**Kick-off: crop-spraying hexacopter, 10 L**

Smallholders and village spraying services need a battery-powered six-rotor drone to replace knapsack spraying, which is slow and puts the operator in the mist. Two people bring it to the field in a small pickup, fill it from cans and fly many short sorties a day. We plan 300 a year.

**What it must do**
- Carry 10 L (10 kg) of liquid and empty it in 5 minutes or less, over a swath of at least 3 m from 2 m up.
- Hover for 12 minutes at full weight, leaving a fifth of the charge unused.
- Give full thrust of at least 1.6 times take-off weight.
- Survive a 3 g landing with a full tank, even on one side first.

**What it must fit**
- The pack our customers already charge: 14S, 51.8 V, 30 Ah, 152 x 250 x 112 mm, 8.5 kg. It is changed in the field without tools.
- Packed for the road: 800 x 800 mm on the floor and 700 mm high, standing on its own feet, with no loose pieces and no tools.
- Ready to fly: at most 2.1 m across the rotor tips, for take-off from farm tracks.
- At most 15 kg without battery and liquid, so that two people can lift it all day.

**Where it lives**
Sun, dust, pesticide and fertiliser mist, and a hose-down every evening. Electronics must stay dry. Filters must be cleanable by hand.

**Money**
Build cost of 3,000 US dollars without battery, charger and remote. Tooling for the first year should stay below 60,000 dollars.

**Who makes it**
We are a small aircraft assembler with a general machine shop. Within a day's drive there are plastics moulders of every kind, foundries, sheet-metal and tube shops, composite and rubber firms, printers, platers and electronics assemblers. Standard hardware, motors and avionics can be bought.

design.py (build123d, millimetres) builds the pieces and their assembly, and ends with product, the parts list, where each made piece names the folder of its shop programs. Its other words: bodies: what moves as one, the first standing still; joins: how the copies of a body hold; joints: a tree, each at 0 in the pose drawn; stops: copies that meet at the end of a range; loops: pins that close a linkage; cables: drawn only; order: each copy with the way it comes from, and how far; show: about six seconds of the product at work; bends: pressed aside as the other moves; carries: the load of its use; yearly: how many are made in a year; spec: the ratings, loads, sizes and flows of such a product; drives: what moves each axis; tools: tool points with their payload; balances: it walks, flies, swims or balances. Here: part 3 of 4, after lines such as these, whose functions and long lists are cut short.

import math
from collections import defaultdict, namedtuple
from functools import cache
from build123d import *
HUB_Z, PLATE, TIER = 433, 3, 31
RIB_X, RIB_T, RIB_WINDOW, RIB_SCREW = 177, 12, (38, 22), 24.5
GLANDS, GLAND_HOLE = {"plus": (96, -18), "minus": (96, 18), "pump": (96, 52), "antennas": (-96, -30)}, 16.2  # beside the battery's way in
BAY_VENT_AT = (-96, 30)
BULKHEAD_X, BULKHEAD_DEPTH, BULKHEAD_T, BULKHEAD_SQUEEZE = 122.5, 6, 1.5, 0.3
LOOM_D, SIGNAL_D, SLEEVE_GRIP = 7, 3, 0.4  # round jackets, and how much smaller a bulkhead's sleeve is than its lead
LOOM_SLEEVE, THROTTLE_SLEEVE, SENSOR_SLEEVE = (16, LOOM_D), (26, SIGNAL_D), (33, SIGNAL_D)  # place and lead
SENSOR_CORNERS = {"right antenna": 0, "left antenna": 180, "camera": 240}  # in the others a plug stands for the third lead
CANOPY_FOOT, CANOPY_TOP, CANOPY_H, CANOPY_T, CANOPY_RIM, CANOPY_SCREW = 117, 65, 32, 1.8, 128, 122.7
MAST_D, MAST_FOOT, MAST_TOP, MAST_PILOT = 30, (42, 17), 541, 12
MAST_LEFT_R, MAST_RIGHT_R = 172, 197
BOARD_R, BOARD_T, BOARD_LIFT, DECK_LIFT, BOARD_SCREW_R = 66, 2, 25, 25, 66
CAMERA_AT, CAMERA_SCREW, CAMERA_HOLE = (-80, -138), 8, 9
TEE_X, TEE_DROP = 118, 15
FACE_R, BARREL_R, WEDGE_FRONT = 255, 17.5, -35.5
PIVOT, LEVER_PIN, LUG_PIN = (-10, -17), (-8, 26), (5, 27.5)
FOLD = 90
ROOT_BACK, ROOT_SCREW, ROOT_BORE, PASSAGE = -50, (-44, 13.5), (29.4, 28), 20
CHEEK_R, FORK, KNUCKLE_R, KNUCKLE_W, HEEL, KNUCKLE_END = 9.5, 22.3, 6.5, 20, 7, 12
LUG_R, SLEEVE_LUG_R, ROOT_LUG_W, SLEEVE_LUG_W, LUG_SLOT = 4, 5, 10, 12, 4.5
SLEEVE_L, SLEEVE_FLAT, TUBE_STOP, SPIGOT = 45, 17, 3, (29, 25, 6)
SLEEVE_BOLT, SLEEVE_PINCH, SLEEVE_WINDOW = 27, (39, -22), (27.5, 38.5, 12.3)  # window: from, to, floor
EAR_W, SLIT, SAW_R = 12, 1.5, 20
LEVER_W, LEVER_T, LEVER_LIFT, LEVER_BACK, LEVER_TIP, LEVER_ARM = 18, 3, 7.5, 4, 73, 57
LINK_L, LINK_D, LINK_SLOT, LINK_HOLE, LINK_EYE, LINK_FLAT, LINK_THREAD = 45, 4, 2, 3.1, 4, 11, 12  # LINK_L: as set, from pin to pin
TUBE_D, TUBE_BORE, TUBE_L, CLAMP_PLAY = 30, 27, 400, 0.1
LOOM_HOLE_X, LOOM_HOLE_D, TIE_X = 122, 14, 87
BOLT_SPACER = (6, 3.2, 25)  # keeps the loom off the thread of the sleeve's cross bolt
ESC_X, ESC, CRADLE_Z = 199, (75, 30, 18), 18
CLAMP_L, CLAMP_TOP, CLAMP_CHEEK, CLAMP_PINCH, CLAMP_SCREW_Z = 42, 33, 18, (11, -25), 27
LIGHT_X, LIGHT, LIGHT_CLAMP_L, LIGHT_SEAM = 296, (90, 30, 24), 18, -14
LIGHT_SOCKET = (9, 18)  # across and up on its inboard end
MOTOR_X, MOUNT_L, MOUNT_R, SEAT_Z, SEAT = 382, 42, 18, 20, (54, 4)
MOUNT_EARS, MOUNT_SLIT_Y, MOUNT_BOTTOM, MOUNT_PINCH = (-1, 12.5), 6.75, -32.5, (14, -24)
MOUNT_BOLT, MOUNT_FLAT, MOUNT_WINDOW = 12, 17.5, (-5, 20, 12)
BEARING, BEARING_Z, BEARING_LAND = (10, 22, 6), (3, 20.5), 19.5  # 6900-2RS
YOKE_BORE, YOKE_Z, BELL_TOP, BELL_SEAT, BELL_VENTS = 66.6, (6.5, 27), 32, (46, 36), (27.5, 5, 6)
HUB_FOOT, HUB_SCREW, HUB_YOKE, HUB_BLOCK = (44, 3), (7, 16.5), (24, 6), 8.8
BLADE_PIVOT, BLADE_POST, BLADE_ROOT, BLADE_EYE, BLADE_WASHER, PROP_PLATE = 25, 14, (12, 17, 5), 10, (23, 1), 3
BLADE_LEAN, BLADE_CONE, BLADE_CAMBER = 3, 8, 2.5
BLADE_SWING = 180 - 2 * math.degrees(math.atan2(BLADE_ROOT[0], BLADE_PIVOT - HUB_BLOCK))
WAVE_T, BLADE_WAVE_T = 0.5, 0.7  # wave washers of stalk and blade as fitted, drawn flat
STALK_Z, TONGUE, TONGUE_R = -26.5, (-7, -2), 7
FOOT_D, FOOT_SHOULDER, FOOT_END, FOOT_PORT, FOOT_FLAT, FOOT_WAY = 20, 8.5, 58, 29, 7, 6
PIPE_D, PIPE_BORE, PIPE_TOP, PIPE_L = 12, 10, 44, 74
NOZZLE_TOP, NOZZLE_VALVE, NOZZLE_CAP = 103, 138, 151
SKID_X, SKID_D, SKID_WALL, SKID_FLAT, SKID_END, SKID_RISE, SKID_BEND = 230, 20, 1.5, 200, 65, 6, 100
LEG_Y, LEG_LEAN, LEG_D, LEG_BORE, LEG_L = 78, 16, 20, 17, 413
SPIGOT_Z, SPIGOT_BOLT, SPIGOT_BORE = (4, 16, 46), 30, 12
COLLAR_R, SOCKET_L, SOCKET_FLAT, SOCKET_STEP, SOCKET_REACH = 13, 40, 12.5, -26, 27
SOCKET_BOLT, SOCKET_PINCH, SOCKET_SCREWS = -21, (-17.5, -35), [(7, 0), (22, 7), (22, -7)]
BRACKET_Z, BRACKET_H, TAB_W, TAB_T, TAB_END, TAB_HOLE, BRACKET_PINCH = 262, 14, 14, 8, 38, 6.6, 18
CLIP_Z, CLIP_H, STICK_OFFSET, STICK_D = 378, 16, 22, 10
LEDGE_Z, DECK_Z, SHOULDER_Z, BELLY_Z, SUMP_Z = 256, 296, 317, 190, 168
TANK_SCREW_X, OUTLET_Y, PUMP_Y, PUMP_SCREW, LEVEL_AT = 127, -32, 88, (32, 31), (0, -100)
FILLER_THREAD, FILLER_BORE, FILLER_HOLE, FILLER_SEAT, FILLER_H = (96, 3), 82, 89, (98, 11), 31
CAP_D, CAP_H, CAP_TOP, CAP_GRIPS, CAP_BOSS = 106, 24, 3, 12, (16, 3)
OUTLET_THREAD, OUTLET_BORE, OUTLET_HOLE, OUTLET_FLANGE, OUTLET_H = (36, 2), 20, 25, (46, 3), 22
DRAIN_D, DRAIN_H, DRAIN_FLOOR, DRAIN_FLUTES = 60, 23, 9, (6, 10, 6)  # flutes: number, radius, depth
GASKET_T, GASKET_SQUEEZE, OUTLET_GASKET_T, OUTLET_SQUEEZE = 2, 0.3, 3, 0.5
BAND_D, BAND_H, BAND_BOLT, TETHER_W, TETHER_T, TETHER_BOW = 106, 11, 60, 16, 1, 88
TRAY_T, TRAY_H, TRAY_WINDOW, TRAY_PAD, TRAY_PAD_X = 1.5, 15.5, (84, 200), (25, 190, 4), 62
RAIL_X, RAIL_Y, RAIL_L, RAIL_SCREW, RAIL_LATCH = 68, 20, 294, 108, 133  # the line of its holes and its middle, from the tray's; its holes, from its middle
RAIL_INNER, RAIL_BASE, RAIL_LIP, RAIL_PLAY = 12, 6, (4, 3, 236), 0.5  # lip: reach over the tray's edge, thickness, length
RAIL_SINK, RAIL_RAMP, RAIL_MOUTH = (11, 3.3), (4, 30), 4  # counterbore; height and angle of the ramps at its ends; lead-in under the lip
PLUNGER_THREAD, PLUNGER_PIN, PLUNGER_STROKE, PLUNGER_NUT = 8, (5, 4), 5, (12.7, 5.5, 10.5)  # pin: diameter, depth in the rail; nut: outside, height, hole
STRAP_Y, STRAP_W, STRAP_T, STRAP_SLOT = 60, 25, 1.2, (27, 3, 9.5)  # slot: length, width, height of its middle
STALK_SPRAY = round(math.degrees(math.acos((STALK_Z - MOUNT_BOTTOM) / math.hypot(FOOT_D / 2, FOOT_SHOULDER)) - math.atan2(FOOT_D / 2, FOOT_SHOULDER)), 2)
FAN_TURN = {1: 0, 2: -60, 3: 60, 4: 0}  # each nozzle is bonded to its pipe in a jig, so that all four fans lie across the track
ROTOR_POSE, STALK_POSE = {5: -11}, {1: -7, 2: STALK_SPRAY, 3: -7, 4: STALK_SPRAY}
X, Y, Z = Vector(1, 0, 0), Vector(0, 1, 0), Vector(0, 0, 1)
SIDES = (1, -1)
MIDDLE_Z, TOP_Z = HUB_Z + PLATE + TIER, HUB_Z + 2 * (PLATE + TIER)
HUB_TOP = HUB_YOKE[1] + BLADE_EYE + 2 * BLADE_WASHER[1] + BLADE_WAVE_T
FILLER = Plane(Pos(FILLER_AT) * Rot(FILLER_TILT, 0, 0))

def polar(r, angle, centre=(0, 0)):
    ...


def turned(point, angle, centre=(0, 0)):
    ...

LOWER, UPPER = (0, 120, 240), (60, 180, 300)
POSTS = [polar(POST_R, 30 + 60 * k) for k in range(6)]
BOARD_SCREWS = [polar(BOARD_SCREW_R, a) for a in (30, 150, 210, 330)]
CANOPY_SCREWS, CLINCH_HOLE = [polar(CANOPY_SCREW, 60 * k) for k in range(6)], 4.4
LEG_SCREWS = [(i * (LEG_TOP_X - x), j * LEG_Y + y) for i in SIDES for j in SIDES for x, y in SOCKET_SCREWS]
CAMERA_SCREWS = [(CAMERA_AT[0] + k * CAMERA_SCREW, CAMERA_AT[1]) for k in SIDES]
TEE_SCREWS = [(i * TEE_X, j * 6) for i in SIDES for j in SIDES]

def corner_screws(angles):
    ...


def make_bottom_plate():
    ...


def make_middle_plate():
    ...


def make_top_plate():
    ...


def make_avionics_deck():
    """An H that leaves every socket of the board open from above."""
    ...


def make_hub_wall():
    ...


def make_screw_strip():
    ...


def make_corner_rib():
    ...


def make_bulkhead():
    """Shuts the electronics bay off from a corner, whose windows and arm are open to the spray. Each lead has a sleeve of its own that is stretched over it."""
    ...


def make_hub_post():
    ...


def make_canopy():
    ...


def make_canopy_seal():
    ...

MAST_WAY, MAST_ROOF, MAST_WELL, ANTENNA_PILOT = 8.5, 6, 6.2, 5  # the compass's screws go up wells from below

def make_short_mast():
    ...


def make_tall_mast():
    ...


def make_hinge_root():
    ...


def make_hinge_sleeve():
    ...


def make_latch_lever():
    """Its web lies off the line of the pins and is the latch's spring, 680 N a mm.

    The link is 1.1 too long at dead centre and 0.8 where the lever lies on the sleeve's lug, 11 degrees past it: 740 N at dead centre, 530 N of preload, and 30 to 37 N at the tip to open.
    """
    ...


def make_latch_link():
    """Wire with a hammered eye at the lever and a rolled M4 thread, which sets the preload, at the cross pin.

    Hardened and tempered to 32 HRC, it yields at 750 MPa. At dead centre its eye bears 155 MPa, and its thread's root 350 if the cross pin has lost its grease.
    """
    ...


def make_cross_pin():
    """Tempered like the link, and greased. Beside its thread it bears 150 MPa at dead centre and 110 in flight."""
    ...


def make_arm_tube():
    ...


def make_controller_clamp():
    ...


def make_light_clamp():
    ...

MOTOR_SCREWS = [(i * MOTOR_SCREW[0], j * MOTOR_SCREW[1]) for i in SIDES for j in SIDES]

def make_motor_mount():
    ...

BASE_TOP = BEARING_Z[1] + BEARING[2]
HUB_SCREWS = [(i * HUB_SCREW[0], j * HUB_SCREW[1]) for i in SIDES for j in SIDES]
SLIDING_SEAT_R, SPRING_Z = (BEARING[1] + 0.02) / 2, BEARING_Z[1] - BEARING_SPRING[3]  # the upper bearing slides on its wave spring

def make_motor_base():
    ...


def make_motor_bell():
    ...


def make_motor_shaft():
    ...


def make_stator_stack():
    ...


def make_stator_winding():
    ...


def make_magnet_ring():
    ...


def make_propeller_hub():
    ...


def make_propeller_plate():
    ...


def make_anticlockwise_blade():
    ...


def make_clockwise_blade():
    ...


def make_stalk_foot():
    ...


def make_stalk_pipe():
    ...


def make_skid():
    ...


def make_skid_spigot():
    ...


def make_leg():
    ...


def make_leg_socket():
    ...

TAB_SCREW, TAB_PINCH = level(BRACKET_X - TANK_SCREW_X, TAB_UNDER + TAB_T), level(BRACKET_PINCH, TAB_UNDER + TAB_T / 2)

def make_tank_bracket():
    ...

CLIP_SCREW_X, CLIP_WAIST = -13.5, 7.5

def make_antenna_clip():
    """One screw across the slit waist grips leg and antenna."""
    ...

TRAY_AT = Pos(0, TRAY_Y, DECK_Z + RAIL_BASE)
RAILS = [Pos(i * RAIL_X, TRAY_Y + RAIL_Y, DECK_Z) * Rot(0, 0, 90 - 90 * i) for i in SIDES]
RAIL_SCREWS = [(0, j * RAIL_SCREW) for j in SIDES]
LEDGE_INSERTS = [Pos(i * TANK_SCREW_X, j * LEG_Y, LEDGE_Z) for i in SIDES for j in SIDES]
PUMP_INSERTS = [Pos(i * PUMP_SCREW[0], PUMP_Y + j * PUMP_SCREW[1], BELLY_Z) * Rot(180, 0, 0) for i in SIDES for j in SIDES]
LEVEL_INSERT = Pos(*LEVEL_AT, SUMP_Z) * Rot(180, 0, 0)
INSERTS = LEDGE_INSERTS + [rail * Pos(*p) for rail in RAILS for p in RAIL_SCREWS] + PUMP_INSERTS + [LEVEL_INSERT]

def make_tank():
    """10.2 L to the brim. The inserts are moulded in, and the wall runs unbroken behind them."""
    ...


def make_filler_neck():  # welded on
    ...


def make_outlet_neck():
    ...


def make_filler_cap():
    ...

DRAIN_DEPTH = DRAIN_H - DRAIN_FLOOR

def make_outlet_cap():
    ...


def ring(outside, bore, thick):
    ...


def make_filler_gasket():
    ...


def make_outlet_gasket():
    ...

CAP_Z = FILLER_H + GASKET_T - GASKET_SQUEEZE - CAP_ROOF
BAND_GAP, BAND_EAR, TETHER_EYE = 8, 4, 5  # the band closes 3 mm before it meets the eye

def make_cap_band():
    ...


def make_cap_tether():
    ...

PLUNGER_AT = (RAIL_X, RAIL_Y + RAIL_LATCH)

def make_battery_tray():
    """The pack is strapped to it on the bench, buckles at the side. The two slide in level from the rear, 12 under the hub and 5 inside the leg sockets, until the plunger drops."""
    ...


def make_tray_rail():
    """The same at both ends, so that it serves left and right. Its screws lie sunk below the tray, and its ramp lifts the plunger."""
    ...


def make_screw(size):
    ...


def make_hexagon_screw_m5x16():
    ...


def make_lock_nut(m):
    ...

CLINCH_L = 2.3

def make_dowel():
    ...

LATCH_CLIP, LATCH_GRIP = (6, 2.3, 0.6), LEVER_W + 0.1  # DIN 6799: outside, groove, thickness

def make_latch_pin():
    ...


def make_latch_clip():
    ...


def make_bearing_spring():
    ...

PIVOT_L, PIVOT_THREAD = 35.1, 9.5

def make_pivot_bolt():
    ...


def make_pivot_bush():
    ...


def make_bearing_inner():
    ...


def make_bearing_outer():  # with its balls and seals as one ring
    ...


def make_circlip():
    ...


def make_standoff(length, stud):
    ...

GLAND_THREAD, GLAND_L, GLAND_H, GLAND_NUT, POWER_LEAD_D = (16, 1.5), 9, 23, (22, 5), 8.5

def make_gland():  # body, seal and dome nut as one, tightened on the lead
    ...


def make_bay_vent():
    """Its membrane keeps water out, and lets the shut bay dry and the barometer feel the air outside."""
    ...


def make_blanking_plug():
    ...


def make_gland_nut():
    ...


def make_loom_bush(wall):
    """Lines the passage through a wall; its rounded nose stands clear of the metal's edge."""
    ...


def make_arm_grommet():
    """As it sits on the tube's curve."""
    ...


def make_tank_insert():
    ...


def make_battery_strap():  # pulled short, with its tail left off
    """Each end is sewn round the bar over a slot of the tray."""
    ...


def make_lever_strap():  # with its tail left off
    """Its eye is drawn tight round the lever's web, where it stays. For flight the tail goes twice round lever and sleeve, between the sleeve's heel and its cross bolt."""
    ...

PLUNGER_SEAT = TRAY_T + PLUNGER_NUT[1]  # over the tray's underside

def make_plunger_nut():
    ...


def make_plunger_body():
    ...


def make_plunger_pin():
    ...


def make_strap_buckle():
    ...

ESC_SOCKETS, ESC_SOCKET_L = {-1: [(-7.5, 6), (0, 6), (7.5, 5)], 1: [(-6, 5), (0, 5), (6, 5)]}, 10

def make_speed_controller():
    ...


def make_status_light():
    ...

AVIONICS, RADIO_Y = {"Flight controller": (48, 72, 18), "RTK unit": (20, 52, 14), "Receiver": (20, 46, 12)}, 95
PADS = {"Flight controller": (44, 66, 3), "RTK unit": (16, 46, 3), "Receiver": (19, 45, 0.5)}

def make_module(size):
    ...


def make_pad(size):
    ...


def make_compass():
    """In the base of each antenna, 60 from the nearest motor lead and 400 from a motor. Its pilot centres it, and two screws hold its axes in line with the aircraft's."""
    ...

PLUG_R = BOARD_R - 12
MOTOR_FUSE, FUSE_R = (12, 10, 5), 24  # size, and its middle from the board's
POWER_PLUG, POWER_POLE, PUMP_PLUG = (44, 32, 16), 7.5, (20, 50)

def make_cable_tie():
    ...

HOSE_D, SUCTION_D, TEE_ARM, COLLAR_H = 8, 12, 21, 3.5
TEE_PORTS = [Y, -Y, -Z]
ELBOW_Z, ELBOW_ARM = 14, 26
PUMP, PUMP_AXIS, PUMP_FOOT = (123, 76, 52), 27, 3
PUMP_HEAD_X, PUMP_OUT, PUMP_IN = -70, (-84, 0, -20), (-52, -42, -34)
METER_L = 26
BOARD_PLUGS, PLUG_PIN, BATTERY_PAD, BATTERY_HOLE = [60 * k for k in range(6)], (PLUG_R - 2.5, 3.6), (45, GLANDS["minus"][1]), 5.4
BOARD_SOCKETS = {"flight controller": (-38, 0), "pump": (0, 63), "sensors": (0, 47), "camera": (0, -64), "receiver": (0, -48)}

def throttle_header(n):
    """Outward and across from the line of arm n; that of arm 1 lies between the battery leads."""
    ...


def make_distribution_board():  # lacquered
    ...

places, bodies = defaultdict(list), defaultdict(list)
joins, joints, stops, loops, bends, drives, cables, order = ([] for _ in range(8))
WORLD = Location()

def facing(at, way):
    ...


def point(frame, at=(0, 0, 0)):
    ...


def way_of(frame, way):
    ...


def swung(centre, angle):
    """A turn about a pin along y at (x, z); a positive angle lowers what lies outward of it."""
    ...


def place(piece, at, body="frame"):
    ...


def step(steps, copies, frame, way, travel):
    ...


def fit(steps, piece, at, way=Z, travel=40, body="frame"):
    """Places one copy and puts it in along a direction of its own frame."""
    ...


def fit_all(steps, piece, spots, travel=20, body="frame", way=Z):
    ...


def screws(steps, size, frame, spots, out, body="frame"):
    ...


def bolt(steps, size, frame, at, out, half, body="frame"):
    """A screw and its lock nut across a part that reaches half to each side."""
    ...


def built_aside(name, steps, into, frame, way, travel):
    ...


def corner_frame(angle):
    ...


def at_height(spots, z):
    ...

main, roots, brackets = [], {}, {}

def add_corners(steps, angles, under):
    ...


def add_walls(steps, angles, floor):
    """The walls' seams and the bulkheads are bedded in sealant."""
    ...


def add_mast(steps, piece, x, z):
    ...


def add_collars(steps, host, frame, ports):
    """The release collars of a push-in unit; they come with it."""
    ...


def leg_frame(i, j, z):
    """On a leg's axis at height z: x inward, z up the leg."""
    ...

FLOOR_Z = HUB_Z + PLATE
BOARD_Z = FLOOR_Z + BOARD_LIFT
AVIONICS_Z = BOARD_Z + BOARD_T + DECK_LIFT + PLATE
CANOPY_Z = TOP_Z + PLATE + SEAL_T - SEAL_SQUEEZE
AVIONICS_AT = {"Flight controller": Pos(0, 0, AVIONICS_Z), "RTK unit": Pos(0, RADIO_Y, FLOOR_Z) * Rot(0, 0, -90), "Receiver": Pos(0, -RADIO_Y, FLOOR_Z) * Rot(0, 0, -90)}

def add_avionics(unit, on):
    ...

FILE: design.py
def build_hub():
    steps = []
    bottom = fit(steps, "Bottom plate", Pos(0, 0, HUB_Z))
    fit_all(steps, "Cable gland", [facing((*p, HUB_Z), -Z) for p in GLANDS.values()])
    fit(steps, "Bay vent", facing((*BAY_VENT_AT, HUB_Z), -Z))
    fit_all(steps, "Gland nut", [Pos(*p, FLOOR_Z) for p in (*GLANDS.values(), BAY_VENT_AT)])
    fit_all(steps, "Hub post", [Pos(*p, FLOOR_Z) for p in POSTS])
    fit_all(steps, "Board standoff", [Pos(*p, FLOOR_Z) for p in BOARD_SCREWS])
    screws(steps, "ISO10642 M3x8", WORLD, at_height(POSTS, HUB_Z), -Z)
    screws(steps, "ISO10642 M3x8", WORLD, at_height(BOARD_SCREWS, HUB_Z), -Z)
    for i in SIDES:
        tee = Pos(i * TEE_X, 0, HUB_Z - TEE_DROP)
        fit(steps, "Hub tee", tee, -Z)
        add_collars(steps, "Hub tee", tee, [(way * TEE_ARM, way) for way in TEE_PORTS])
    fit(steps, "Camera", Pos(*CAMERA_AT, HUB_Z), -Z)
    screws(steps, "ISO7380 M3x10", WORLD, at_height(TEE_SCREWS, FLOOR_Z), Z)
    screws(steps, "ISO7380 M3x8", WORLD, at_height(CAMERA_SCREWS, FLOOR_Z), Z)
    add_corners(steps, LOWER, HUB_Z)
    add_walls(steps, LOWER, bottom)
    built_aside("lower tier", steps, main, WORLD, Z, 60)
    screws(main, "ISO7380 M4x10", WORLD, at_height(LEG_SCREWS, FLOOR_Z), Z)
    main[-1]["travel"] = TIER + 12
    for unit in ("RTK unit", "Receiver"):
        add_avionics(unit, bottom)

    steps = []
    board = fit(steps, "Distribution board", Pos(0, 0, BOARD_Z))
    plugs = fit_all(steps, "Motor plug", [Rot(0, 0, a) * Pos(PLUG_R, 0, BOARD_Z + BOARD_T) for a in BOARD_PLUGS])
    fuses = fit_all(steps, "Motor fuse", [Rot(0, 0, a) * Pos(FUSE_R, 0, BOARD_Z + BOARD_T) for a in BOARD_PLUGS])
    joins.extend([part, board, "solder"] for part in plugs + fuses)
    built_aside("board", steps, main, WORLD, Z, 60)
    fit_all(main, "Deck standoff", [Pos(*p, BOARD_Z + BOARD_T) for p in BOARD_SCREWS])
    deck = fit(main, "Avionics deck", Pos(0, 0, AVIONICS_Z - PLATE))
    screws(main, "ISO7380 M3x8", WORLD, at_height(BOARD_SCREWS, AVIONICS_Z), Z)
    add_avionics("Flight controller", deck)

    steps = []
    middle = fit(steps, "Middle plate", Pos(0, 0, MIDDLE_Z))
    add_mast(steps, "Tall mast", MAST_RIGHT_R, MIDDLE_Z)
    add_corners(steps, UPPER, MIDDLE_Z)
    built_aside("upper tier", steps, main, WORLD, Z, 90)
    screws(main, "ISO10642 M3x8", WORLD, at_height(corner_screws(LOWER), MIDDLE_Z + PLATE), Z)
    add_walls(main, UPPER, middle)

    steps = []
    top = fit(steps, "Top plate", Pos(0, 0, TOP_Z))
    joins.extend([nut, top, "press"] for nut in fit_all(steps, "Clinch nut", [facing((*p, TOP_Z + CLINCH_L), -Z) for p in CANOPY_SCREWS]))
    add_mast(steps, "Short mast", -MAST_LEFT_R, TOP_Z)
    built_aside("top plate", steps, main, WORLD, Z, 40)
    screws(main, "ISO10642 M3x8", WORLD, at_height(corner_screws(UPPER) + POSTS, TOP_Z + PLATE), Z)


def close_canopy():
    fit(main, "Canopy seal", Pos(0, 0, TOP_Z + PLATE))
    fit(main, "Canopy", Pos(0, 0, CANOPY_Z))
    screws(main, "ISO7380 M3x6", WORLD, at_height(CANOPY_SCREWS, CANOPY_Z + CANOPY_T), Z)


def build_gear(i):
    """One side, pushed up through the brackets on the tank. The legs are bonded last, in a jig that stands for the hub."""
    steps, legs = [], {}
    skid = fit(steps, "Skid", Pos(i * SKID_X, 0, SKID_D / 2))
    spigots = {j: fit(steps, "Skid spigot", leg_frame(i, j, SKID_D / 2)) for j in SIDES}
    for j in SIDES:
        foot = leg_frame(i, j, SKID_D / 2)
        legs[j] = fit(steps, "Leg", foot)
        bolt(steps, "ISO7380 M3x25", foot, (0, 0, SPIGOT_BOLT), Y * i, LEG_D / 2)
        joins.extend([[spigots[j], skid, "weld"], [legs[j], spigots[j], "glue"]])  # TIG weld, epoxy
    built_aside("right gear" if i > 0 else "left gear", steps, main, leg_frame(i, 1, HUB_Z), -Z, 200)
    for j in SIDES:
        bracket, top = leg_frame(i, j, BRACKET_Z), leg_frame(i, j, HUB_Z)
        bolt(main, "ISO7380 M3x30", bracket, (0, 0, 0), Y * i, SOCKET_FLAT)
        joins.append([brackets[i, j], legs[j], "clamp"])
        if i < 0:
            at = leg_frame(i, j, CLIP_Z)
            clip = fit(main, "Antenna clip", at, travel=70)
            joins.extend([[clip, legs[j], "clamp"], [clip, fit(main, "Link antenna", at * Pos(-STICK_OFFSET, 0, 0), -Z), "clamp"]])
            bolt(main, "ISO7380 M3x20", at, (CLIP_SCREW_X, 0, 0), -Y, CLIP_WAIST)
        joins.append([fit(main, "Leg socket", top), legs[j], "clamp"])
        bolt(main, "ISO7380 M3x30", top, (0, 0, SOCKET_BOLT), Y * i, SOCKET_FLAT)
        screws(main, "ISO4762 M3x12", top, [(SOCKET_PINCH[0], EAR_W / 2, SOCKET_PINCH[1])], Y)


OUTLET = Pos(0, OUTLET_Y, SUMP_Z) * Rot(0, 180, 0)
DRAIN = OUTLET * Pos(0, 0, OUTLET_H + OUTLET_GASKET_T - OUTLET_SQUEEZE - DRAIN_DEPTH)
ELBOW = DRAIN * Pos(0, 0, DRAIN_H) * Rot(0, 0, -55)
BATTERY_PLUG, PUMP_PLUG_AT = Pos(-44, 40, 382) * Rot(0, 0, -20) * Rot(0, -12, 0) * Rot(90, 0, 0), Pos(155, 44, 310)  # they hang on their leads
PUMP_AT = Pos(0, PUMP_Y, BELLY_Z)
METER = PUMP_AT * facing(Vector(PUMP_OUT) - X * COLLAR_H, -X)
FEED_TEE = PUMP_AT * Pos(Vector(PUMP_OUT) - X * (METER_L + 2 * COLLAR_H + TEE_ARM)) * Rot(0, -90, 0)

def build_tank():
    steps, filler = main, FILLER.location
    tank = fit(steps, "Tank", WORLD)
    steps[-1]["put"] += [place("Tank insert", at) for at in INSERTS]  # moulded in, and shut in by the plastic in their grooves
    joins.extend([[fit(steps, "Filler neck", filler), tank, "weld"], [fit(steps, "Outlet neck", OUTLET), tank, "weld"]])  # spin welds
    fit(steps, "Level sensor", LEVEL_INSERT)
    screws(steps, "ISO7380 M5x10", LEVEL_INSERT, [(0, 0, 3)], Z)

    fit(steps, "Outlet filter", OUTLET * Pos(0, 0, OUTLET_H))
    fit(steps, "Outlet gasket", OUTLET * Pos(0, 0, OUTLET_H))
    fit(steps, "Outlet cap", DRAIN)
    fit(steps, "Outlet elbow", ELBOW)

    pump = fit(steps, "Pump", PUMP_AT, -Z)
    steps[-1]["put"].append(place("Pump rotor", PUMP_AT, "pump rotor"))
    add_collars(steps, "Pump", PUMP_AT, [(PUMP_OUT, -X)])
    fit_all(steps, "Washer M5", [at * Pos(0, 0, PUMP_FOOT) for at in PUMP_INSERTS])
    screws(steps, "ISO7380 M5x10", WORLD, [at.position - Z * (PUMP_FOOT + 1) for at in PUMP_INSERTS], -Z)
    meter = fit(steps, "Flow meter", METER)
    joins.extend([[meter, pump, "press"], [fit(steps, "Feed tee", FEED_TEE), meter, "press"]])  # the stems are held by the collets of push-in ports and come out again
    add_collars(steps, "Feed tee", FEED_TEE, [(way * TEE_ARM, way) for way in TEE_PORTS])
    joints.append({"name": "pump", "type": "hinge", "on": "frame", "moves": "pump rotor", "at": point(PUMP_AT, (0, 0, -PUMP_AXIS)), "axis": [1, 0, 0]})
    drives.append({"joint": "pump", "by": [pump, "Pump rotor-1"], "rated": 0.15, "peak": 0.3, "speed": 18000})

    joins.append([fit(steps, "Cap band", filler), "Filler neck-1", "clamp"])
    fit(steps, "Filler strainer", filler * Pos(0, 0, FILLER_H), travel=60)
    fit(steps, "Filler gasket", filler * Pos(0, 0, FILLER_H), body="cap")
    cap = fit(steps, "Filler cap", filler * Pos(0, 0, CAP_Z), body="cap")
    tether = fit(steps, "Cap tether", filler, travel=50)
    vent = fit(steps, "Vent valve", filler * Pos(0, 0, CAP_Z + CAP_H + CAP_BOSS[1]), body="cap")
    joints.append({"name": "filler cap", "type": "screw", "on": "frame", "moves": "cap", "at": point(filler, (0, 0, FILLER_H)), "axis": way_of(filler, Z), "pitch": FILLER_THREAD[1],
                   "range": [0, 360 * math.ceil((FILLER_H - CAP_Z) / FILLER_THREAD[1])], "comes_out": True})
    bends.extend([[tether, cap], [tether, vent]])  # its eye swivels on the cap's boss and rises with it
    bolt(steps, "ISO4762 M4x25", filler, (0, -BAND_BOLT, BAND_H / 2), X, BAND_GAP / 2 + BAND_EAR)

    for i in SIDES:
        for j in SIDES:
            at, aside = leg_frame(i, j, BRACKET_Z), []
            brackets[i, j] = fit(aside, "Tank bracket", at)
            screws(aside, "ISO4762 M3x12", at, [(TAB_PINCH[0], TAB_W / 2, TAB_PINCH[1])], Y)  # drawn tight once the leg is in
            built_aside(f"bracket {len(brackets)}", aside, steps, at, -X, 40)
    fit_all(steps, "Washer M5", [at * Pos(0, 0, TAB_T) for at in LEDGE_INSERTS])
    screws(steps, "ISO4017 M5x16", WORLD, [at.position + Z * (TAB_T + 1) for at in LEDGE_INSERTS], Z)


def add_rails():
    """Their screws are drawn tight with a tray between them as the gauge."""
    for at in RAILS:
        fit(main, "Tray rail", at)
        screws(main, "ISO7380 M5x10", at, at_height(RAIL_SCREWS, RAIL_BASE - RAIL_SINK[1]), Z)


def build_tray():
    steps, seat = [], TRAY_AT * Pos(*PLUNGER_AT, PLUNGER_SEAT)
    tray = fit(steps, "Battery tray", TRAY_AT, body="tray")
    joins.append([fit(steps, "Plunger nut", seat, body="tray"), tray, "press"])
    joins.extend([pad, tray, "glue"] for pad in fit_all(steps, "Tray pad", [TRAY_AT * Pos(i * TRAY_PAD_X, 0, TRAY_T) for i in SIDES], body="tray"))
    for j in SIDES:
        strap, buckle = (place(piece, TRAY_AT * Pos(0, j * STRAP_Y, 0), "tray") for piece in ("Battery strap", "Strap buckle"))
        step(steps, [buckle], TRAY_AT, Z, 20)
        steps.append({"put": [strap], "in_place": "threaded"})
    built_aside("tray", steps, main, WORLD, Y, RAIL_L + 20)
    body, pin = fit(main, "Plunger body", seat, travel=20, body="tray"), place("Plunger pin", seat, "plunger")
    main[-1]["put"].append(pin)
    joints.append({"name": "battery tray", "type": "slide", "on": "frame", "moves": "tray", "at": point(TRAY_AT), "axis": [0, 1, 0], "range": [0, RAIL_L], "comes_out": True,
                   "after": {"plunger": PLUNGER_STROKE}, "holds_by": [pin, "Tray rail-1"]})
    joints.append({"name": "plunger", "type": "slide", "on": "tray", "moves": "plunger", "at": point(seat), "axis": [0, 0, 1], "range": [0, PLUNGER_STROKE]})
    stops.extend([{"joint": "battery tray", "at": 0, "between": [tray, "Tray rail-1"]}, *[{"joint": "plunger", "at": end, "between": [pin, body]} for end in (0, PLUNGER_STROKE)]])


def hinge(name, on, moves, frame, at, axis, **more):
    joints.append({"name": name, "type": "hinge", "on": on, "moves": moves, "at": point(frame, at), "axis": way_of(frame, axis), **more})


def arm_frame(n):
    return corner_frame(60 * (n - 1)) * swung(PIVOT, FOLD)


def stalk_frame(n):
    return arm_frame(n) * Pos(MOTOR_X, 0, STALK_Z) * Rot(0, STALK_POSE[n], 0)


def tie_frame(n):
    return arm_frame(n) * Pos(TIE_X, 0, 0) * Rot(180 + HOSE_SIDE[n] * HOSE_TURN, 0, 0)


def raised(n):
    """A stalk that stands off its stop is put back on it before its arm swings."""
    return {f"stalk {n}": round(STALK_SPRAY - STALK_POSE[n], 2)} if STALK_POSE.get(n, STALK_SPRAY) < STALK_SPRAY else {}


def blade_angles(n):
    """How far each blade stands from its spread place."""
    tilt = ROTOR_POSE.get(n, 0)
    return {"a": 90 + BLADE_LEAN - tilt, "b": -90 - BLADE_LEAN - tilt}


def spread(n, blades="ab"):
    return {f"blade {n}{b}": -blade_angles(n)[b] for b in blades}


def build_motor(n, into, seat):
    arm, rotor, steps, aside = f"arm {n}", f"rotor {n}", [], []
    turning = seat * Rot(0, 0, 90 + ROTOR_POSE.get(n, 0))
    base = fit(steps, "Motor base", seat, body=arm)
    fit(steps, "Bearing spring", seat * Pos(0, 0, SPRING_Z), body=arm)
    rings = []
    for z, way in zip(BEARING_Z, (-Z, Z)):
        rings.append(fit(steps, "Bearing outer ring", seat * Pos(0, 0, z), way, body=arm))
        steps[-1]["put"].append(place("Bearing inner ring", seat * Pos(0, 0, z), rotor))
    stator = fit(steps, "Stator stack", seat, body=arm)
    steps[-1]["put"].append(place("Stator winding", seat, arm))
    bell = fit(aside, "Motor bell", turning, body=rotor)
    shaft, magnets = fit(aside, "Motor shaft", turning, body=rotor), fit(aside, "Magnet ring", turning, -Z, body=rotor)
    joins.extend([[rings[0], base, "glue"], [stator, base, "glue"], [shaft, bell, "press"], [magnets, bell, "glue"]])
    built_aside(f"bell {n}", aside, steps, seat, Z, 40)
    joins.append([fit(steps, "Circlip", turning * Pos(0, 0, BEARING_Z[0] - 1), -Z, 10, rotor), shaft, "snap"])
    built_aside(f"motor {n}", steps, into, seat, Z, 20)
    screws(into, "ISO4762 M4x8", seat, at_height(MOTOR_SCREWS, -SEAT[1]), -Z, arm)
    hinge(rotor, arm, rotor, seat, (0, 0, BASE_TOP), Z, after={**raised(n), f"fold {n}": FOLD, **spread(n)})
    drives.append({"joint": rotor, "by": [stator, magnets], "rated": 1.8, "peak": 3.5, "speed": 36000, "brake": False})
    return turning * Pos(0, 0, BELL_SEAT[1])


def build_propeller(n, steps, seat):
    rotor, t = f"rotor {n}", BLADE_WASHER[1]
    hub = fit(steps, "Propeller hub", seat, body=rotor)
    screws(steps, "ISO7380 M3x10", seat, at_height(HUB_SCREWS, HUB_FOOT[1]), Z, rotor)
    for b, other, side in [("a", "b", 0), ("b", "a", 180)][::-1 if n % 2 else 1]:  # the blade that lies below goes on first
        post, name, angle = seat * Rot(0, 0, side) * Pos(BLADE_PIVOT, 0, 0), f"blade {n}{b}", blade_angles(n)[b]
        fit(steps, "Blade washer", post * Pos(0, 0, HUB_YOKE[1]), body=rotor)
        copy = fit(steps, "Anticlockwise blade" if n % 2 else "Clockwise blade", post * Pos(0, 0, HUB_YOKE[1] + t + BLADE_EYE / 2) * Rot(0, 0, angle), body=name)
        washer = fit(steps, "Blade washer", post * Pos(0, 0, HUB_TOP - BLADE_WAVE_T - t), body=rotor)
        fit(steps, "Wave washer M14", post * Pos(0, 0, HUB_TOP - BLADE_WAVE_T), body=rotor)
        ends = [-BLADE_SWING - angle, BLADE_SWING - angle]
        hinge(name, rotor, name, post, (0, 0, HUB_TOP / 2), Z, range=ends, holds_by=[washer, copy], after={**raised(n), f"fold {n}": FOLD, **spread(n, other)})
        stops.extend({"joint": name, "at": end, "between": [copy, hub]} for end in ends)
    fit(steps, "Propeller plate", seat * Pos(0, 0, HUB_TOP), body=rotor)
    screws(steps, "ISO7380 M4x16", seat, [(k * BLADE_PIVOT, 0, HUB_TOP + PROP_PLATE) for k in SIDES], Z, rotor)


def build_stalk(n, into, mount):
    at, name, arm, steps = stalk_frame(n), f"stalk {n}", f"arm {n}", []
    foot, pipe = fit(steps, "Stalk foot", at, body=name), fit(steps, "Stalk pipe", at * Pos(0, 0, -PIPE_TOP), -Z, body=name)
    nozzle = at * Rot(0, 0, FAN_TURN[n])
    joins.extend([[pipe, foot, "glue"], [fit(steps, "Nozzle body", nozzle, -Z, body=name), pipe, "glue"]])
    steps[-1]["put"] += [place(piece, nozzle * Pos(0, 0, -NOZZLE_CAP), name) for piece in ("Nozzle cap", "Nozzle tip")]
    fit(steps, "Hose fitting", at * facing((-FOOT_FLAT, 0, -FOOT_PORT), -X), body=name)
    fit(into, "Stalk washer", at * facing((0, MOUNT_EARS[0], 0), -Y), travel=10, body=arm)
    built_aside(name, steps, into, at, -Z, 30)
    spring = fit(into, "Wave washer M4", at * facing((0, TONGUE[0], 0), -Y), travel=10, body=arm)
    screws(into, "ISO4762 M4x25", at, [(0, TONGUE[0] - WAVE_T, 0)], -Y, arm)
    fit(into, "Lock nut M4", arm_frame(n) * facing((MOTOR_X, MOUNT_EARS[1], STALK_Z), Y), travel=10, body=arm)  # jams the screw once the friction is set
    ends = [round(tilt - STALK_POSE[n], 2) for tilt in (-STALK_SPRAY, STALK_SPRAY)]
    hinge(name, arm, name, at, (0, TONGUE[1], 0), Y, range=ends, holds_by=[spring, foot], after={**raised(n), f"fold {n}": FOLD})
    stops.extend({"joint": name, "at": end, "between": [foot, mount]} for end in ends)


def latch_angles(lug):
    """Directions of lever and link, in degrees above the arm's line, that reach the sleeve's lug at that place."""
    reach = math.dist(LEVER_PIN, lug)
    lever = math.degrees(math.atan2(lug[1] - LEVER_PIN[1], lug[0] - LEVER_PIN[0]) + math.acos((LEVER_ARM**2 + reach**2 - LINK_L**2) / (2 * LEVER_ARM * reach)))
    pin = polar(LEVER_ARM, lever, LEVER_PIN)
    return lever, math.degrees(math.atan2(lug[1] - pin[1], lug[0] - pin[0])), pin


def link_turn(lug):
    """The link's angle to the lever when it reaches the sleeve's lug at that place."""
    lever, link, _ = latch_angles(lug)
    return lever - link


HANGING_LUG = turned(LUG_PIN, -FOLD, PIVOT)
LINK_RAISED, LINK_SHUT = (round(turn - link_turn(HANGING_LUG), 2) for turn in (link_turn(LUG_PIN), 180 + math.degrees(math.asin((LEVER_LIFT - SLEEVE_LUG_R) / LINK_L))))


def build_arm(n):
    corner, at, arm, steps = corner_frame(60 * (n - 1)), arm_frame(n), f"arm {n}", []
    tube = fit(steps, "Arm tube", at, body=arm)
    fit(steps, "Arm grommet", at * Pos(LOOM_HOLE_X, 0, 0), travel=15, body=arm)
    for piece, unit, x in [("Controller clamp", "Speed controller", ESC_X)] + [("Light clamp", "Status light", LIGHT_X)] * (n == 6):
        here = at * Pos(x, 0, 0)
        joins.append([fit(steps, piece, here, X, TUBE_L - x + 30, arm), tube, "clamp"])
        if unit == "Status light":
            bolt(steps, "ISO7380 M3x20", here, (0, 0, CLAMP_PINCH[1]), Y, EAR_W / 2, arm)
        else:
            screws(steps, "ISO4762 M3x12", here, [(k * CLAMP_PINCH[0], EAR_W / 2, CLAMP_PINCH[1]) for k in SIDES], Y, arm)
        fit(steps, unit, here * Pos(0, 0, CRADLE_Z), body=arm)
        for k in SIDES:
            screws(steps, "ISO7380 M3x8", here, [(0, k * CLAMP_CHEEK, CLAMP_SCREW_Z)], Y * k, arm)
    if n in STALK_POSE:
        joins.append([fit(steps, "Cable tie", tie_frame(n), -X, TIE_X + 10, arm), tube, "tie"])
    fit(steps, "Bolt spacer", at * Pos(SLEEVE_BOLT, BOLT_SPACER[2] / 2, 0) * Rot(90, 0, 0), -X, 40, arm)
    aside = []
    sleeve = fit(aside, "Hinge sleeve", at, body=arm)
    joins.append([fit(aside, "Sleeve bush", at * facing((TUBE_STOP, 0, 0), X), travel=50, body=arm), sleeve, "press"])
    built_aside(f"sleeve {n}", aside, steps, at, -X, 50)
    bolt(steps, "ISO4762 M3x40", at, (SLEEVE_BOLT, 0, 0), Y, SLEEVE_FLAT, arm)
    screws(steps, "ISO4762 M3x12", at, [(SLEEVE_PINCH[0], EAR_W / 2, SLEEVE_PINCH[1])], Y, arm)
    for k in SIDES:
        joins.append([fit(steps, "Pivot bush", at * facing((PIVOT[0], k * KNUCKLE_W / 2, PIVOT[1]), Y * k), travel=10, body=arm), sleeve, "press"])
    tip = at * Pos(MOTOR_X, 0, 0)
    mount = fit(steps, "Motor mount", tip, X, 50, arm)
    joins.extend([[sleeve, tube, "clamp"], [mount, tube, "clamp"]])
    seat = build_motor(n, steps, tip * Pos(0, 0, SEAT_Z))
    bolt(steps, "ISO4762 M3x40", tip, (MOUNT_BOLT, 0, 0), Y, MOUNT_FLAT, arm)
    screws(steps, "ISO4762 M4x12", tip, [(k * MOUNT_PINCH[0], MOUNT_EARS[1], MOUNT_PINCH[1]) for k in SIDES], Y, arm)
    build_propeller(n, steps, seat)
    built_aside(arm, steps, main, corner, X, 250)

    pin = Vector(PIVOT[0], 0, PIVOT[1])
    fit(main, "Pivot bolt", corner * facing(pin + Y * (BARREL_R - PIVOT_L), Y), travel=50)
    fit(main, "Washer M5", corner * facing(pin + Y * (BARREL_R - PIVOT_L), -Y), travel=12)
    fit(main, "Lock nut M5", corner * facing(pin + Y * (BARREL_R - PIVOT_L - 1), -Y), travel=12)

    lever_angle, link_angle, link_pin = latch_angles(HANGING_LUG)
    lever_at, link_at = corner * Pos(LEVER_PIN[0], 0, LEVER_PIN[1]) * Rot(0, -lever_angle, 0), corner * Pos(link_pin[0], 0, link_pin[1]) * Rot(0, -link_angle, 0)
    fit(main, "Cross pin", link_at * Pos(LINK_L, 0, 0) * Rot(90, 0, 0), travel=15, body=f"link {n}")
    fit(main, "Latch link", link_at, -X, 10, f"link {n}")
    lever = fit(main, "Latch lever", lever_at, body=f"lever {n}")
    pins = fit_all(main, "Latch pin", [lever_at * facing((x, LEVER_W / 2, 0), Y) for x in (0, LEVER_ARM)], 25, f"lever {n}")
    clips = fit_all(main, "Latch clip", [lever_at * Pos(x, LEVER_W / 2 - LATCH_GRIP, 0) * Rot(90, 0, 0) for x in (0, LEVER_ARM)], 8, f"lever {n}", X)
    joins.extend([clip, pin, "snap"] for clip, pin in zip(clips, pins))
    strap = place("Lever strap", lever_at, f"lever {n}")
    main.append({"put": [strap], "in_place": "threaded"})
    joins.append([strap, lever, "tie"])

    # Raising the arm lifts the lever to 21 degrees short of dead centre; the hand springs it through, on to the sleeve's lug, where it stays
    hinge(f"fold {n}", "frame", arm, corner, pin, -Y, range=[0, FOLD], after=raised(n), holds_by=[lever, sleeve])
    hinge(f"lever {n}", "frame", f"lever {n}", lever_at, (0, 0, 0), -Y)
    hinge(f"link {n}", f"lever {n}", f"link {n}", link_at, (0, 0, 0), Y, after=raised(n))
    loops.append({"between": [f"link {n}", arm], "at": point(corner, (HANGING_LUG[0], 0, HANGING_LUG[1])), "axis": way_of(corner, Y)})
    stops.extend({"joint": f"fold {n}", "at": end, "between": [sleeve, roots[60 * (n - 1)]]} for end in (0, FOLD))
    if n in STALK_POSE:
        build_stalk(n, main, mount)


ARMS = range(1, 7)
HOSE_SIDE, HOSE_TURN = {1: -1, 2: -1, 3: 1, 4: 1}, 30
build_tank()
add_rails()
build_tray()
for side in SIDES:
    build_gear(side)
build_hub()
for number in ARMS:
    build_arm(number)
close_canopy()
fit(main, "Battery plug", BATTERY_PLUG, -X, 20)
fit(main, "Pump plug", PUMP_PLUG_AT, X, 20)
order += main


# ---------------------------------------------------------------- leads and hoses
def via(at, way=None, frame=WORLD, body="frame"):
    return body, Vector(point(frame, at)), way and Vector(way_of(frame, way))


def cable(d, finish, *stations):
    """Stations are via(...) or plain points on the frame; one without a direction takes that of its neighbours."""
    stations = [s if isinstance(s[0], str) else via(s) for s in stations]
    spots = [at for _, at, _ in stations]
    ways = [way or (spots[k + 1] - at).normalized() + (at - spots[k - 1]).normalized() for k, (_, at, way) in enumerate(stations)]
    cables.append({"d": d, "finish": finish, "through": [[body, [round(v, 2) for v in at], [round(v, 3) for v in way.normalized()]] for (body, at, _), way in zip(stations, ways)]})


def gland(name, way):
    """The stations at both ends of a gland, for a lead that runs up (Z) or down (-Z)."""
    return [via((*GLANDS[name], z), way) for z in (HUB_Z - GLAND_H, HUB_Z + GLAND_L)][::round(way.Z)]


def bulkhead(angle, sleeve, way):
    """The stations at both ends of a bulkhead's sleeve, for a lead that runs out (X) or in (-X)."""
    return [via((BULKHEAD_X - FACE_R + x, sleeve[0], 0), way, corner_frame(angle)) for x in (0, BULKHEAD_DEPTH)][::round(way.X)]


def socket(unit, end, way, across=0):
    """At one end of an avionics unit, for a lead that leaves it (1) or arrives (-1)."""
    _, length, height = AVIONICS[unit]
    return via((across, end * (length / 2 - 4), PADS[unit][2] + height / 2), Y * (end * way), AVIONICS_AT[unit])


def header(name, way):
    return via((*BOARD_SOCKETS[name], BOARD_TOP + 10), way)


BLACK_LEAD, RED_LEAD, CLEAR_HOSE = "black rubber", "red plastic", "#6f7890 clear"
BOARD_TOP = BOARD_Z + BOARD_T
ESC_Z = CRADLE_Z + ESC[2] / 2
LOOM_END = (142, 30)  # where the loom's sleeve ends and its leads part
LOOM_Y, THROTTLE_Y = -1.5, 3.6  # side by side in the arm


def wire_arm(n):
    angle, at, arm = 60 * (n - 1), arm_frame(n), f"arm {n}"
    corner, spoke = corner_frame(angle), Rot(0, 0, angle)
    on = lambda spot, way=None: via(spot, way, at, arm)
    controller = lambda end, k: on((ESC_X + end * (ESC[0] / 2 - ESC_SOCKET_L), ESC_SOCKETS[end][k][0], ESC_Z), X)
    through_hinge = lambda y: [via((RIB_X - FACE_R + RIB_T / 2, y - 3, 0), X, corner), via((-24, y, 0), X, corner), on((TUBE_STOP, y, 3), (1, 0, 0.2)), on((SLEEVE_BOLT, y, 7), X), on((85, y, -3), X),
                               on((LOOM_HOLE_X, y, 14), (0.5, 0, 0.87)), on((LOOM_END[0], y, LOOM_END[1]), (1, 0, 0.15))]
    cable(LOOM_D, BLACK_LEAD, via((PLUG_R + 26, 0, BOARD_TOP + 4), X, spoke), *bulkhead(angle, LOOM_SLEEVE, X), *through_hinge(LOOM_Y))
    for k, finish in enumerate((RED_LEAD, BLACK_LEAD)):
        cable(3.4, finish, on((LOOM_END[0], LOOM_Y + 3.4 * (k - 0.5), LOOM_END[1]), (1, 0, 0.15)), controller(-1, k))
    over = (PLUG_R + 22, 24, BOARD_TOP + 16)
    throttle = [via((*throttle_header(n), BOARD_TOP + 8), (0.4, 0, 1), spoke), via(over, None, spoke), *bulkhead(angle, THROTTLE_SLEEVE, X), *through_hinge(THROTTLE_Y)]
    if n == 6:  # five cores, which part at a moulded branch outside the grommet
        (y, z), beside = LIGHT_SOCKET, CLAMP_CHEEK + 2
        cable(SIGNAL_D, BLACK_LEAD, *throttle)
        cable(SIGNAL_D, BLACK_LEAD, throttle[-1], controller(-1, 2))
        cable(2.5, BLACK_LEAD, throttle[-1], *[on((ESC_X + x, beside, CLAMP_TOP), X) for x in (-ESC[0] / 2 + 6, CLAMP_L / 2 + 8)],
              *[on((LIGHT_X - LIGHT[0] / 2 + x, y, CRADLE_Z + z), X) for x in (0, ESC_SOCKET_L)])
    else:
        cable(SIGNAL_D, BLACK_LEAD, *throttle, controller(-1, 2))
    for k in (-1, 0, 1):
        start, end = ESC_X + ESC[0] / 2, on((MOTOR_X - 26, 3.4 * k, SEAT_Z + 2.8), X)
        if n == 6:  # round the status light
            between = [on((start + 1, 6 * k, ESC_Z), X), on((start + 11 - 2 * k, 18 + k, ESC_Z - 3.5 * k - 2), (1, 1, -0.3)), on((start + 34, 21.5, 18 - 3.6 * k), (1, 0, -0.2)), on((LIGHT_X + 14, 21.5, 11 - 3.6 * k), X), on((MOTOR_X - 43, 8.5 + 3.4 * k, 15.6 - 1.4 * k))]
        else:
            between = [on((start + 55, 3.4 * k, TUBE_D / 2 + 2), X)]
        cable(3.2, BLACK_LEAD, controller(1, k + 1), *between, end)


# The arch above the tie is the length that the raised arm needs, the bow below it the length for the stalk's swing
HOSE_ARCH = {1: [(151, -67, 428), (207, -63, 452), (243, -32, 410)], 2: [(150, 70, 423), (183, 126, 463), (148, 193, 446)],
             3: [(-148, 71, 427), (-167, 130, 457), (-152, 194, 419)], 4: [(-150, -79, 438), (-204, -63, 467), (-241, -30, 438)]}
HOSE_BOW = [(190, 40, -3), (280, 48, -10)]


def hose_to_stalk(n, i, j):
    at, arm, side = arm_frame(n), f"arm {n}", HOSE_SIDE[n]
    cable(HOSE_D, CLEAR_HOSE, via((i * TEE_X, j * TEE_ARM, HUB_Z - TEE_DROP), Y * j), *HOSE_ARCH[n], via((0, 0, (TUBE_D + HOSE_D) / 2 + 0.3), X, tie_frame(n), arm),
          *[via((x, side * y, z), None, at, arm) for x, y, z in HOSE_BOW], via((-FOOT_FLAT - 18.5, 0, -FOOT_PORT), X, stalk_frame(n), f"stalk {n}"))


# Supply rails
#   51.8 V (58.8 V full): 14S 30 Ah pack, anti-spark plug for 160 A steady and 300 A peak, two 6 AWG leads gripped by glands, distribution board. 96 A in hover, 242 A at full thrust, 1.9 times the weight.
#   The pack, with its own protection, is taken out. Pulling the plug isolates all; the remote disarms the drives. The controllers stop braking at 60.5 V; the suppressor clamps at 97 V, under what they and the converters bear.
#   Four 100 V step-down converters of 1 A on the board, each behind its own fuse: 5 V for the flight controller alone; 5 V for its second input and the sensors; 12 V for the receiver alone; 12 V for camera and status light.
#   Each supply that leaves the bay (sensors, camera, status light) has a resettable fuse of its own, so a wet or pinched lead touches neither flight controller nor receiver.
# Loads
#   Rotor motors 1 to 6: three 14 AWG phase leads, plugged into the 80 A speed controller on their arm; sensorless, no brake. 52 N at 4400 rpm and 1.45 N m; 97 N at 6000 rpm and 2.7 N m.
#   Speed controllers 1 to 6: 51.8 V, 16 A in hover and limited by themselves to 40 A, by the arm's loom (two 12 AWG leads) from its XT60 socket, behind a 60 A fuse on the board; throttle out and current back by a lead from its header on the board.
#   Pump: 51.8 V, 2 A through a 5 A fuse, and its pulse-width signal. Flow meter and level sensor: 5 V and a signal each. All by the pump loom, which parts at a sealed plug beside the tank.
#   Flight controller: both 5 V supplies, pack voltage, six throttles, the controllers' report and the pump's and sensors' signals by one harness from the board.
#   RTK unit: supply and data from the flight controller. Antennas with compasses: coaxial line and bus in one lead each, with 5 mm plugs. Link antennas: coaxial leads.
#   Receiver and camera: 12 V and video, each with its return, by a four-core lead each from the board (JST XH and PH, which cannot be swapped); the receiver's data go to the flight controller.
#   Status light: 12 V, signal and return from the five-way header of arm 6, in its five-core lead and by a branch before the speed controller to the light's own sealed socket.
#   Leads are drawn through the bulkheads before their contacts go into the plugs at the board.
for number in ARMS:
    wire_arm(number)
for pole, k, finish in (("plus", 1, RED_LEAD), ("minus", -1, BLACK_LEAD)):
    y, sleeve_end = GLANDS[pole][1], via((POWER_PLUG[0] / 2 + 25, k * POWER_POLE, POWER_PLUG[2] / 2), -X, BATTERY_PLUG)
    cable(POWER_LEAD_D, BLACK_LEAD, via((BATTERY_PAD[0], y, BOARD_TOP + POWER_LEAD_D / 2), X), via((BOARD_R, y, BOARD_TOP + POWER_LEAD_D / 2 + 2), X), *gland(pole, -Z), via((64, 4 - 5 * k, 381 + 2 * k), (-1, 0.1, 0)), sleeve_end)
    cable(POWER_LEAD_D, finish, sleeve_end, via((POWER_PLUG[0] / 2 - 12, k * POWER_POLE, POWER_PLUG[2] / 2), -X, BATTERY_PLUG))
FORK_AT, SPLICE = via((56, 62, 480), (1, -0.2, 0)), via((120, 56, 184), (-1, 0.2, -0.3))
cable(5, BLACK_LEAD, header("pump", (0.3, 0, 1)), via((22, 66, 492), X), FORK_AT)
cable(3, BLACK_LEAD, header("sensors", (0.3, 0, 1)), via((20, 54, 488), (1, 0.3, 0)), FORK_AT)
cable(8, BLACK_LEAD, FORK_AT, *gland("pump", -Z), (124, 46, 362), via((0, 0, 0), -Z, PUMP_PLUG_AT))
cable(8, BLACK_LEAD, via((0, 0, -PUMP_PLUG[1]), -Z, PUMP_PLUG_AT), via((154, 45, 226), (-0.1, 0, -1)), SPLICE)
cable(4, BLACK_LEAD, SPLICE, (84, 78, 168), via((PUMP[0] + PUMP_HEAD_X, 0, -PUMP_AXIS), -X, PUMP_AT))
cable(3, BLACK_LEAD, SPLICE, (70, 42, 178), (-60, 40, 180), via((0, 10, METER_L / 2), -Y, METER))
cable(3, BLACK_LEAD, SPLICE, (96, 20, 176), (76, -90, 164), via((14, LEVEL_AT[1] - 20, SUMP_Z - 5), -X))
cable(5, BLACK_LEAD, socket("Flight controller", 1, 1, -10), via((-28, 54, 503), -X), via((-46, 34, 501), -Y), header("flight controller", (0.1, -0.3, -1)))
cable(3, BLACK_LEAD, socket("Flight controller", 1, 1, 12), (20, 76, 498), via((44, 92, 464), -Z), socket("RTK unit", 1, -1, -3))
cable(3, BLACK_LEAD, socket("Flight controller", -1, 1, 12), (20, -76, 498), via((42, -92, 464), -Z), socket("Receiver", 1, -1, 3))
cable(3, BLACK_LEAD, header("receiver", Z), via((12, -60, 486), (1, -1, 0)), via((38, -84, 462), -Z), socket("Receiver", 1, -1, -3))
cable(SIGNAL_D, BLACK_LEAD, via((*CAMERA_AT, HUB_Z), Z), via((*CAMERA_AT, FLOOR_Z + 1), Z), *bulkhead(SENSOR_CORNERS["camera"], SENSOR_SLEEVE, -X), (-20, -92, 474), via((-6, -76, 485), (0.5, 1, 0)), header("camera", -Z))
cable(SIGNAL_D, BLACK_LEAD, via((-MAST_LEFT_R, 0, MAST_TOP - ANTENNA_PILOT), -Z), via((-MAST_LEFT_R, 0, TOP_Z), -Z), *bulkhead(SENSOR_CORNERS["left antenna"], SENSOR_SLEEVE, -X), via((-92, 0, 488), Y), (-74, 62, 474), socket("RTK unit", -1, -1))
cable(SIGNAL_D, BLACK_LEAD, via((MAST_RIGHT_R, 0, MAST_TOP - ANTENNA_PILOT), -Z), via((MAST_RIGHT_R, 0, MIDDLE_Z), -Z), via((RIB_X + 6, 9, 456), (-1, 0.5, -0.1)), *bulkhead(SENSOR_CORNERS["right antenna"], SENSOR_SLEEVE, -X), (82, 38, 450), (62, 76, 447), socket("RTK unit", 1, -1, 3))
SLEEVE_END = via((-122, -52, 380), (1, 0.8, 0.1))
cable(8, BLACK_LEAD, SLEEVE_END, *gland("antennas", Z), via((-80, -50, 464), (0.6, -0.8, 0)))
cable(2.5, BLACK_LEAD, via((-80, -50, 464), (0.6, -0.8, 0)), (-58, -84, 448), socket("Receiver", -1, -1))
for j, between in ((1, [(-143, 62, 402), (-142, 20, 388), (-146, -46, 378)]), (-1, [(-143, -66, 402), (-138, -62, 384)])):
    cable(2.5, BLACK_LEAD, via((-STICK_OFFSET, 0, 14), (-0.2, -0.6 * j, 1), leg_frame(-1, j, CLIP_Z)), *between, SLEEVE_END)

cable(SUCTION_D, CLEAR_HOSE, via((0, ELBOW_ARM, ELBOW_Z), Y, ELBOW), via(PUMP_IN, Y, PUMP_AT))
for i, around in ((-1, []), (1, [(-95, 156, 172), (80, 156, 172), (146, 70, 186)])):
    cable(HOSE_D, CLEAR_HOSE, via(Y * (i * TEE_ARM), Y * i, FEED_TEE), *around, via((i * 149, 18, 240), (0, -0.2, 1)), via((i * TEE_X, 0, HUB_Z - TEE_DROP - TEE_ARM), Z))
    hose_to_stalk(1 if i > 0 else 4, i, -1)
    hose_to_stalk(2 if i > 0 else 3, i, 1)


def placed(name, piece):
    return [at * piece for at in places[name]]


if __name__ == "__main__":
    assembly = Compound(children=[
        *placed("Bottom plate", make_bottom_plate()),  # Bottom plate
        *placed("Middle plate", make_middle_plate()),  # Middle plate
        *placed("Top plate", make_top_plate()),  # Top plate
        *placed("Avionics deck", make_avionics_deck()),  # Avionics deck
        *placed("Hub wall", make_hub_wall()),  # Hub wall
        *placed("Screw strip", make_screw_strip()),  # Screw strip
        *placed("Propeller plate", make_propeller_plate()),  # Propeller plate
        *placed("Corner rib", make_corner_rib()),  # Corner rib
        *placed("Hub post", make_hub_post()),  # Hub post
        *placed("Hinge root", make_hinge_root()),  # Hinge root
        *placed("Hinge sleeve", make_hinge_sleeve()),  # Hinge sleeve
        *placed("Leg socket", make_leg_socket()),  # Leg socket
        *placed("Tank bracket", make_tank_bracket()),  # Tank bracket
        *placed("Propeller hub", make_propeller_hub()),  # Propeller hub
        *placed("Motor base", make_motor_base()),  # Motor base
        *placed("Motor bell", make_motor_bell()),  # Motor bell
        *placed("Stalk foot", make_stalk_foot()),  # Stalk foot
        *placed("Stalk pipe", make_stalk_pipe()),  # Stalk pipe
        *placed("Controller clamp", make_controller_clamp()),  # Controller clamp

        *placed("Motor mount", make_motor_mount()),  # Motor mount
        *placed("Skid spigot", make_skid_spigot()),  # Skid spigot
        *placed("Skid", make_skid()),  # Skid
        *placed("Latch lever", make_latch_lever()),  # Latch lever
        *placed("Motor shaft", make_motor_shaft()),  # Motor shaft
        *placed("Latch link", make_latch_link()),  # Latch link
        *placed("Cross pin", make_cross_pin()),  # Cross pin
        *placed("Short mast", make_short_mast()),  # Short mast
        *placed("Tall mast", make_tall_mast()),  # Tall mast
        *placed("Canopy", make_canopy()),  # Canopy
        *placed("Canopy seal", make_canopy_seal()),  # Canopy seal
        *placed("Bulkhead", make_bulkhead()),  # Bulkhead
        *placed("Battery tray", make_battery_tray()),  # Battery tray
        *placed("Tray rail", make_tray_rail()),  # Tray rail
        *placed("Filler gasket", make_filler_gasket()),  # Filler gasket
        *placed("Outlet gasket", make_outlet_gasket()),  # Outlet gasket
        *placed("Tank", make_tank()),  # Tank
        *placed("Filler neck", make_filler_neck()),  # Filler neck
        *placed("Outlet neck", make_outlet_neck()),  # Outlet neck
        *placed("Filler cap", make_filler_cap()),  # Filler cap
        *placed("Outlet cap", make_outlet_cap()),  # Outlet cap
        *placed("Cap band", make_cap_band()),  # Cap band
        *placed("Antenna clip", make_antenna_clip()),  # Antenna clip
        *placed("Light clamp", make_light_clamp()),  # Light clamp
        *placed("Cap tether", make_cap_tether()),  # Cap tether
        *placed("Anticlockwise blade", make_anticlockwise_blade()),  # Anticlockwise blade
        *placed("Clockwise blade", make_clockwise_blade()),  # Clockwise blade
        *placed("Distribution board", make_distribution_board()),  # Distribution board
        *placed("Countersunk screw M3x8", make_screw("ISO10642 M3x8")),  # Countersunk screw M3x8
        *placed("Button screw M4x10", make_screw("ISO7380 M4x10")),  # Button screw M4x10
        *placed("Button screw M3x10", make_screw("ISO7380 M3x10")),  # Button screw M3x10
        *placed("Button screw M3x8", make_screw("ISO7380 M3x8")),  # Button screw M3x8
        *placed("Button screw M3x25", make_screw("ISO7380 M3x25")),  # Button screw M3x25
        *placed("Cap screw M3x12", make_screw("ISO4762 M3x12")),  # Cap screw M3x12
        *placed("Button screw M3x30", make_screw("ISO7380 M3x30")),  # Button screw M3x30
        *placed("Button screw M3x20", make_screw("ISO7380 M3x20")),  # Button screw M3x20
        *placed("Button screw M5x10", make_screw("ISO7380 M5x10")),  # Button screw M5x10
        *placed("Cap screw M4x25", make_screw("ISO4762 M4x25")),  # Cap screw M4x25
        *placed("Hexagon screw M5x16", make_hexagon_screw_m5x16()),  # Hexagon screw M5x16
        *placed("Cap screw M3x40", make_screw("ISO4762 M3x40")),  # Cap screw M3x40
        *placed("Cap screw M4x8", make_screw("ISO4762 M4x8")),  # Cap screw M4x8
        *placed("Cap screw M4x12", make_screw("ISO4762 M4x12")),  # Cap screw M4x12
        *placed("Button screw M4x16", make_screw("ISO7380 M4x16")),  # Button screw M4x16
        *placed("Button screw M3x6", make_screw("ISO7380 M3x6")),  # Button screw M3x6
        *placed("Lock nut M3", make_lock_nut(3)),  # Lock nut M3
        *placed("Lock nut M4", make_lock_nut(4)),  # Lock nut M4
        *placed("Lock nut M5", make_lock_nut(5)),  # Lock nut M5
        *placed("Wave washer M4", ring(9, 4.3, WAVE_T)),  # Wave washer M4
        *placed("Wave washer M14", ring(22, BLADE_POST + 0.4, BLADE_WAVE_T)),  # Wave washer M14
        *placed("Bearing spring", make_bearing_spring()),  # Bearing spring
        *placed("Washer M5", ring(10, 5.3, 1)),  # Washer M5
        *placed("Clinch nut", ring(CLINCH_HOLE + 0.06, 3, CLINCH_L)),  # Clinch nut
        *placed("Dowel", make_dowel()),  # Dowel
        *placed("Latch pin", make_latch_pin()),  # Latch pin
        *placed("Latch clip", make_latch_clip()),  # Latch clip
        *placed("Lever strap", make_lever_strap()),  # Lever strap
        *placed("Bolt spacer", ring(*BOLT_SPACER)),  # Bolt spacer
        *placed("Pivot bolt", make_pivot_bolt()),  # Pivot bolt
        *placed("Pivot bush", make_pivot_bush()),  # Pivot bush
        *placed("Circlip", make_circlip()),  # Circlip
        *placed("Blade washer", ring(BLADE_WASHER[0], BLADE_POST + 0.2, BLADE_WASHER[1])),  # Blade washer
        *placed("Stalk washer", ring(10, 4.3, 1)),  # Stalk washer
        *placed("Board standoff", make_standoff(BOARD_LIFT, 0)),  # Board standoff
        *placed("Deck standoff", make_standoff(DECK_LIFT, 6)),  # Deck standoff
        *placed("Tank insert", make_tank_insert()),  # Tank insert
        *placed("Tray pad", make_pad(TRAY_PAD)),  # Tray pad
        *placed("Plunger nut", make_plunger_nut()),  # Plunger nut
        *placed("Plunger body", make_plunger_body()),  # Plunger body
        *placed("Plunger pin", make_plunger_pin()),  # Plunger pin
        *placed("Battery strap", make_battery_strap()),  # Battery strap
        *placed("Strap buckle", make_strap_buckle()),  # Strap buckle
        *placed("Cable gland", make_gland()),  # Cable gland
        *placed("Bay vent", make_bay_vent()),  # Bay vent
        *placed("Blanking plug", make_blanking_plug()),  # Blanking plug
        *placed("Gland nut", make_gland_nut()),  # Gland nut
        *placed("Loom bush", make_loom_bush(-ROOT_BACK - ROOT_BORE[1])),  # Loom bush
        *placed("Sleeve bush", make_loom_bush(TUBE_STOP)),  # Sleeve bush
        *placed("Arm grommet", make_arm_grommet()),  # Arm grommet
        *placed("Cable tie", make_cable_tie()),  # Cable tie
        *placed("Arm tube", make_arm_tube()),  # Arm tube
        *placed("Leg", make_leg()),  # Leg
        *placed("Bearing outer ring", make_bearing_outer()),  # Bearing outer ring
        *placed("Bearing inner ring", make_bearing_inner()),  # Bearing inner ring
        *placed("Stator stack", make_stator_stack()),  # Stator stack
        *placed("Stator winding", make_stator_winding()),  # Stator winding
        *placed("Magnet ring", make_magnet_ring()),  # Magnet ring
        *placed("Speed controller", make_speed_controller()),  # Speed controller
        *placed("Status light", make_status_light()),  # Status light
        *placed("Compass", make_compass()),  # Compass
        *placed("Flight controller", make_module(AVIONICS["Flight controller"])),  # Flight controller
        *placed("RTK unit", make_module(AVIONICS["RTK unit"])),  # RTK unit
        *placed("Receiver", make_module(AVIONICS["Receiver"])),  # Receiver
        *placed("Flight controller pad", make_pad(PADS["Flight controller"])),  # Flight controller pad
        *placed("RTK unit pad", make_pad(PADS["RTK unit"])),  # RTK unit pad
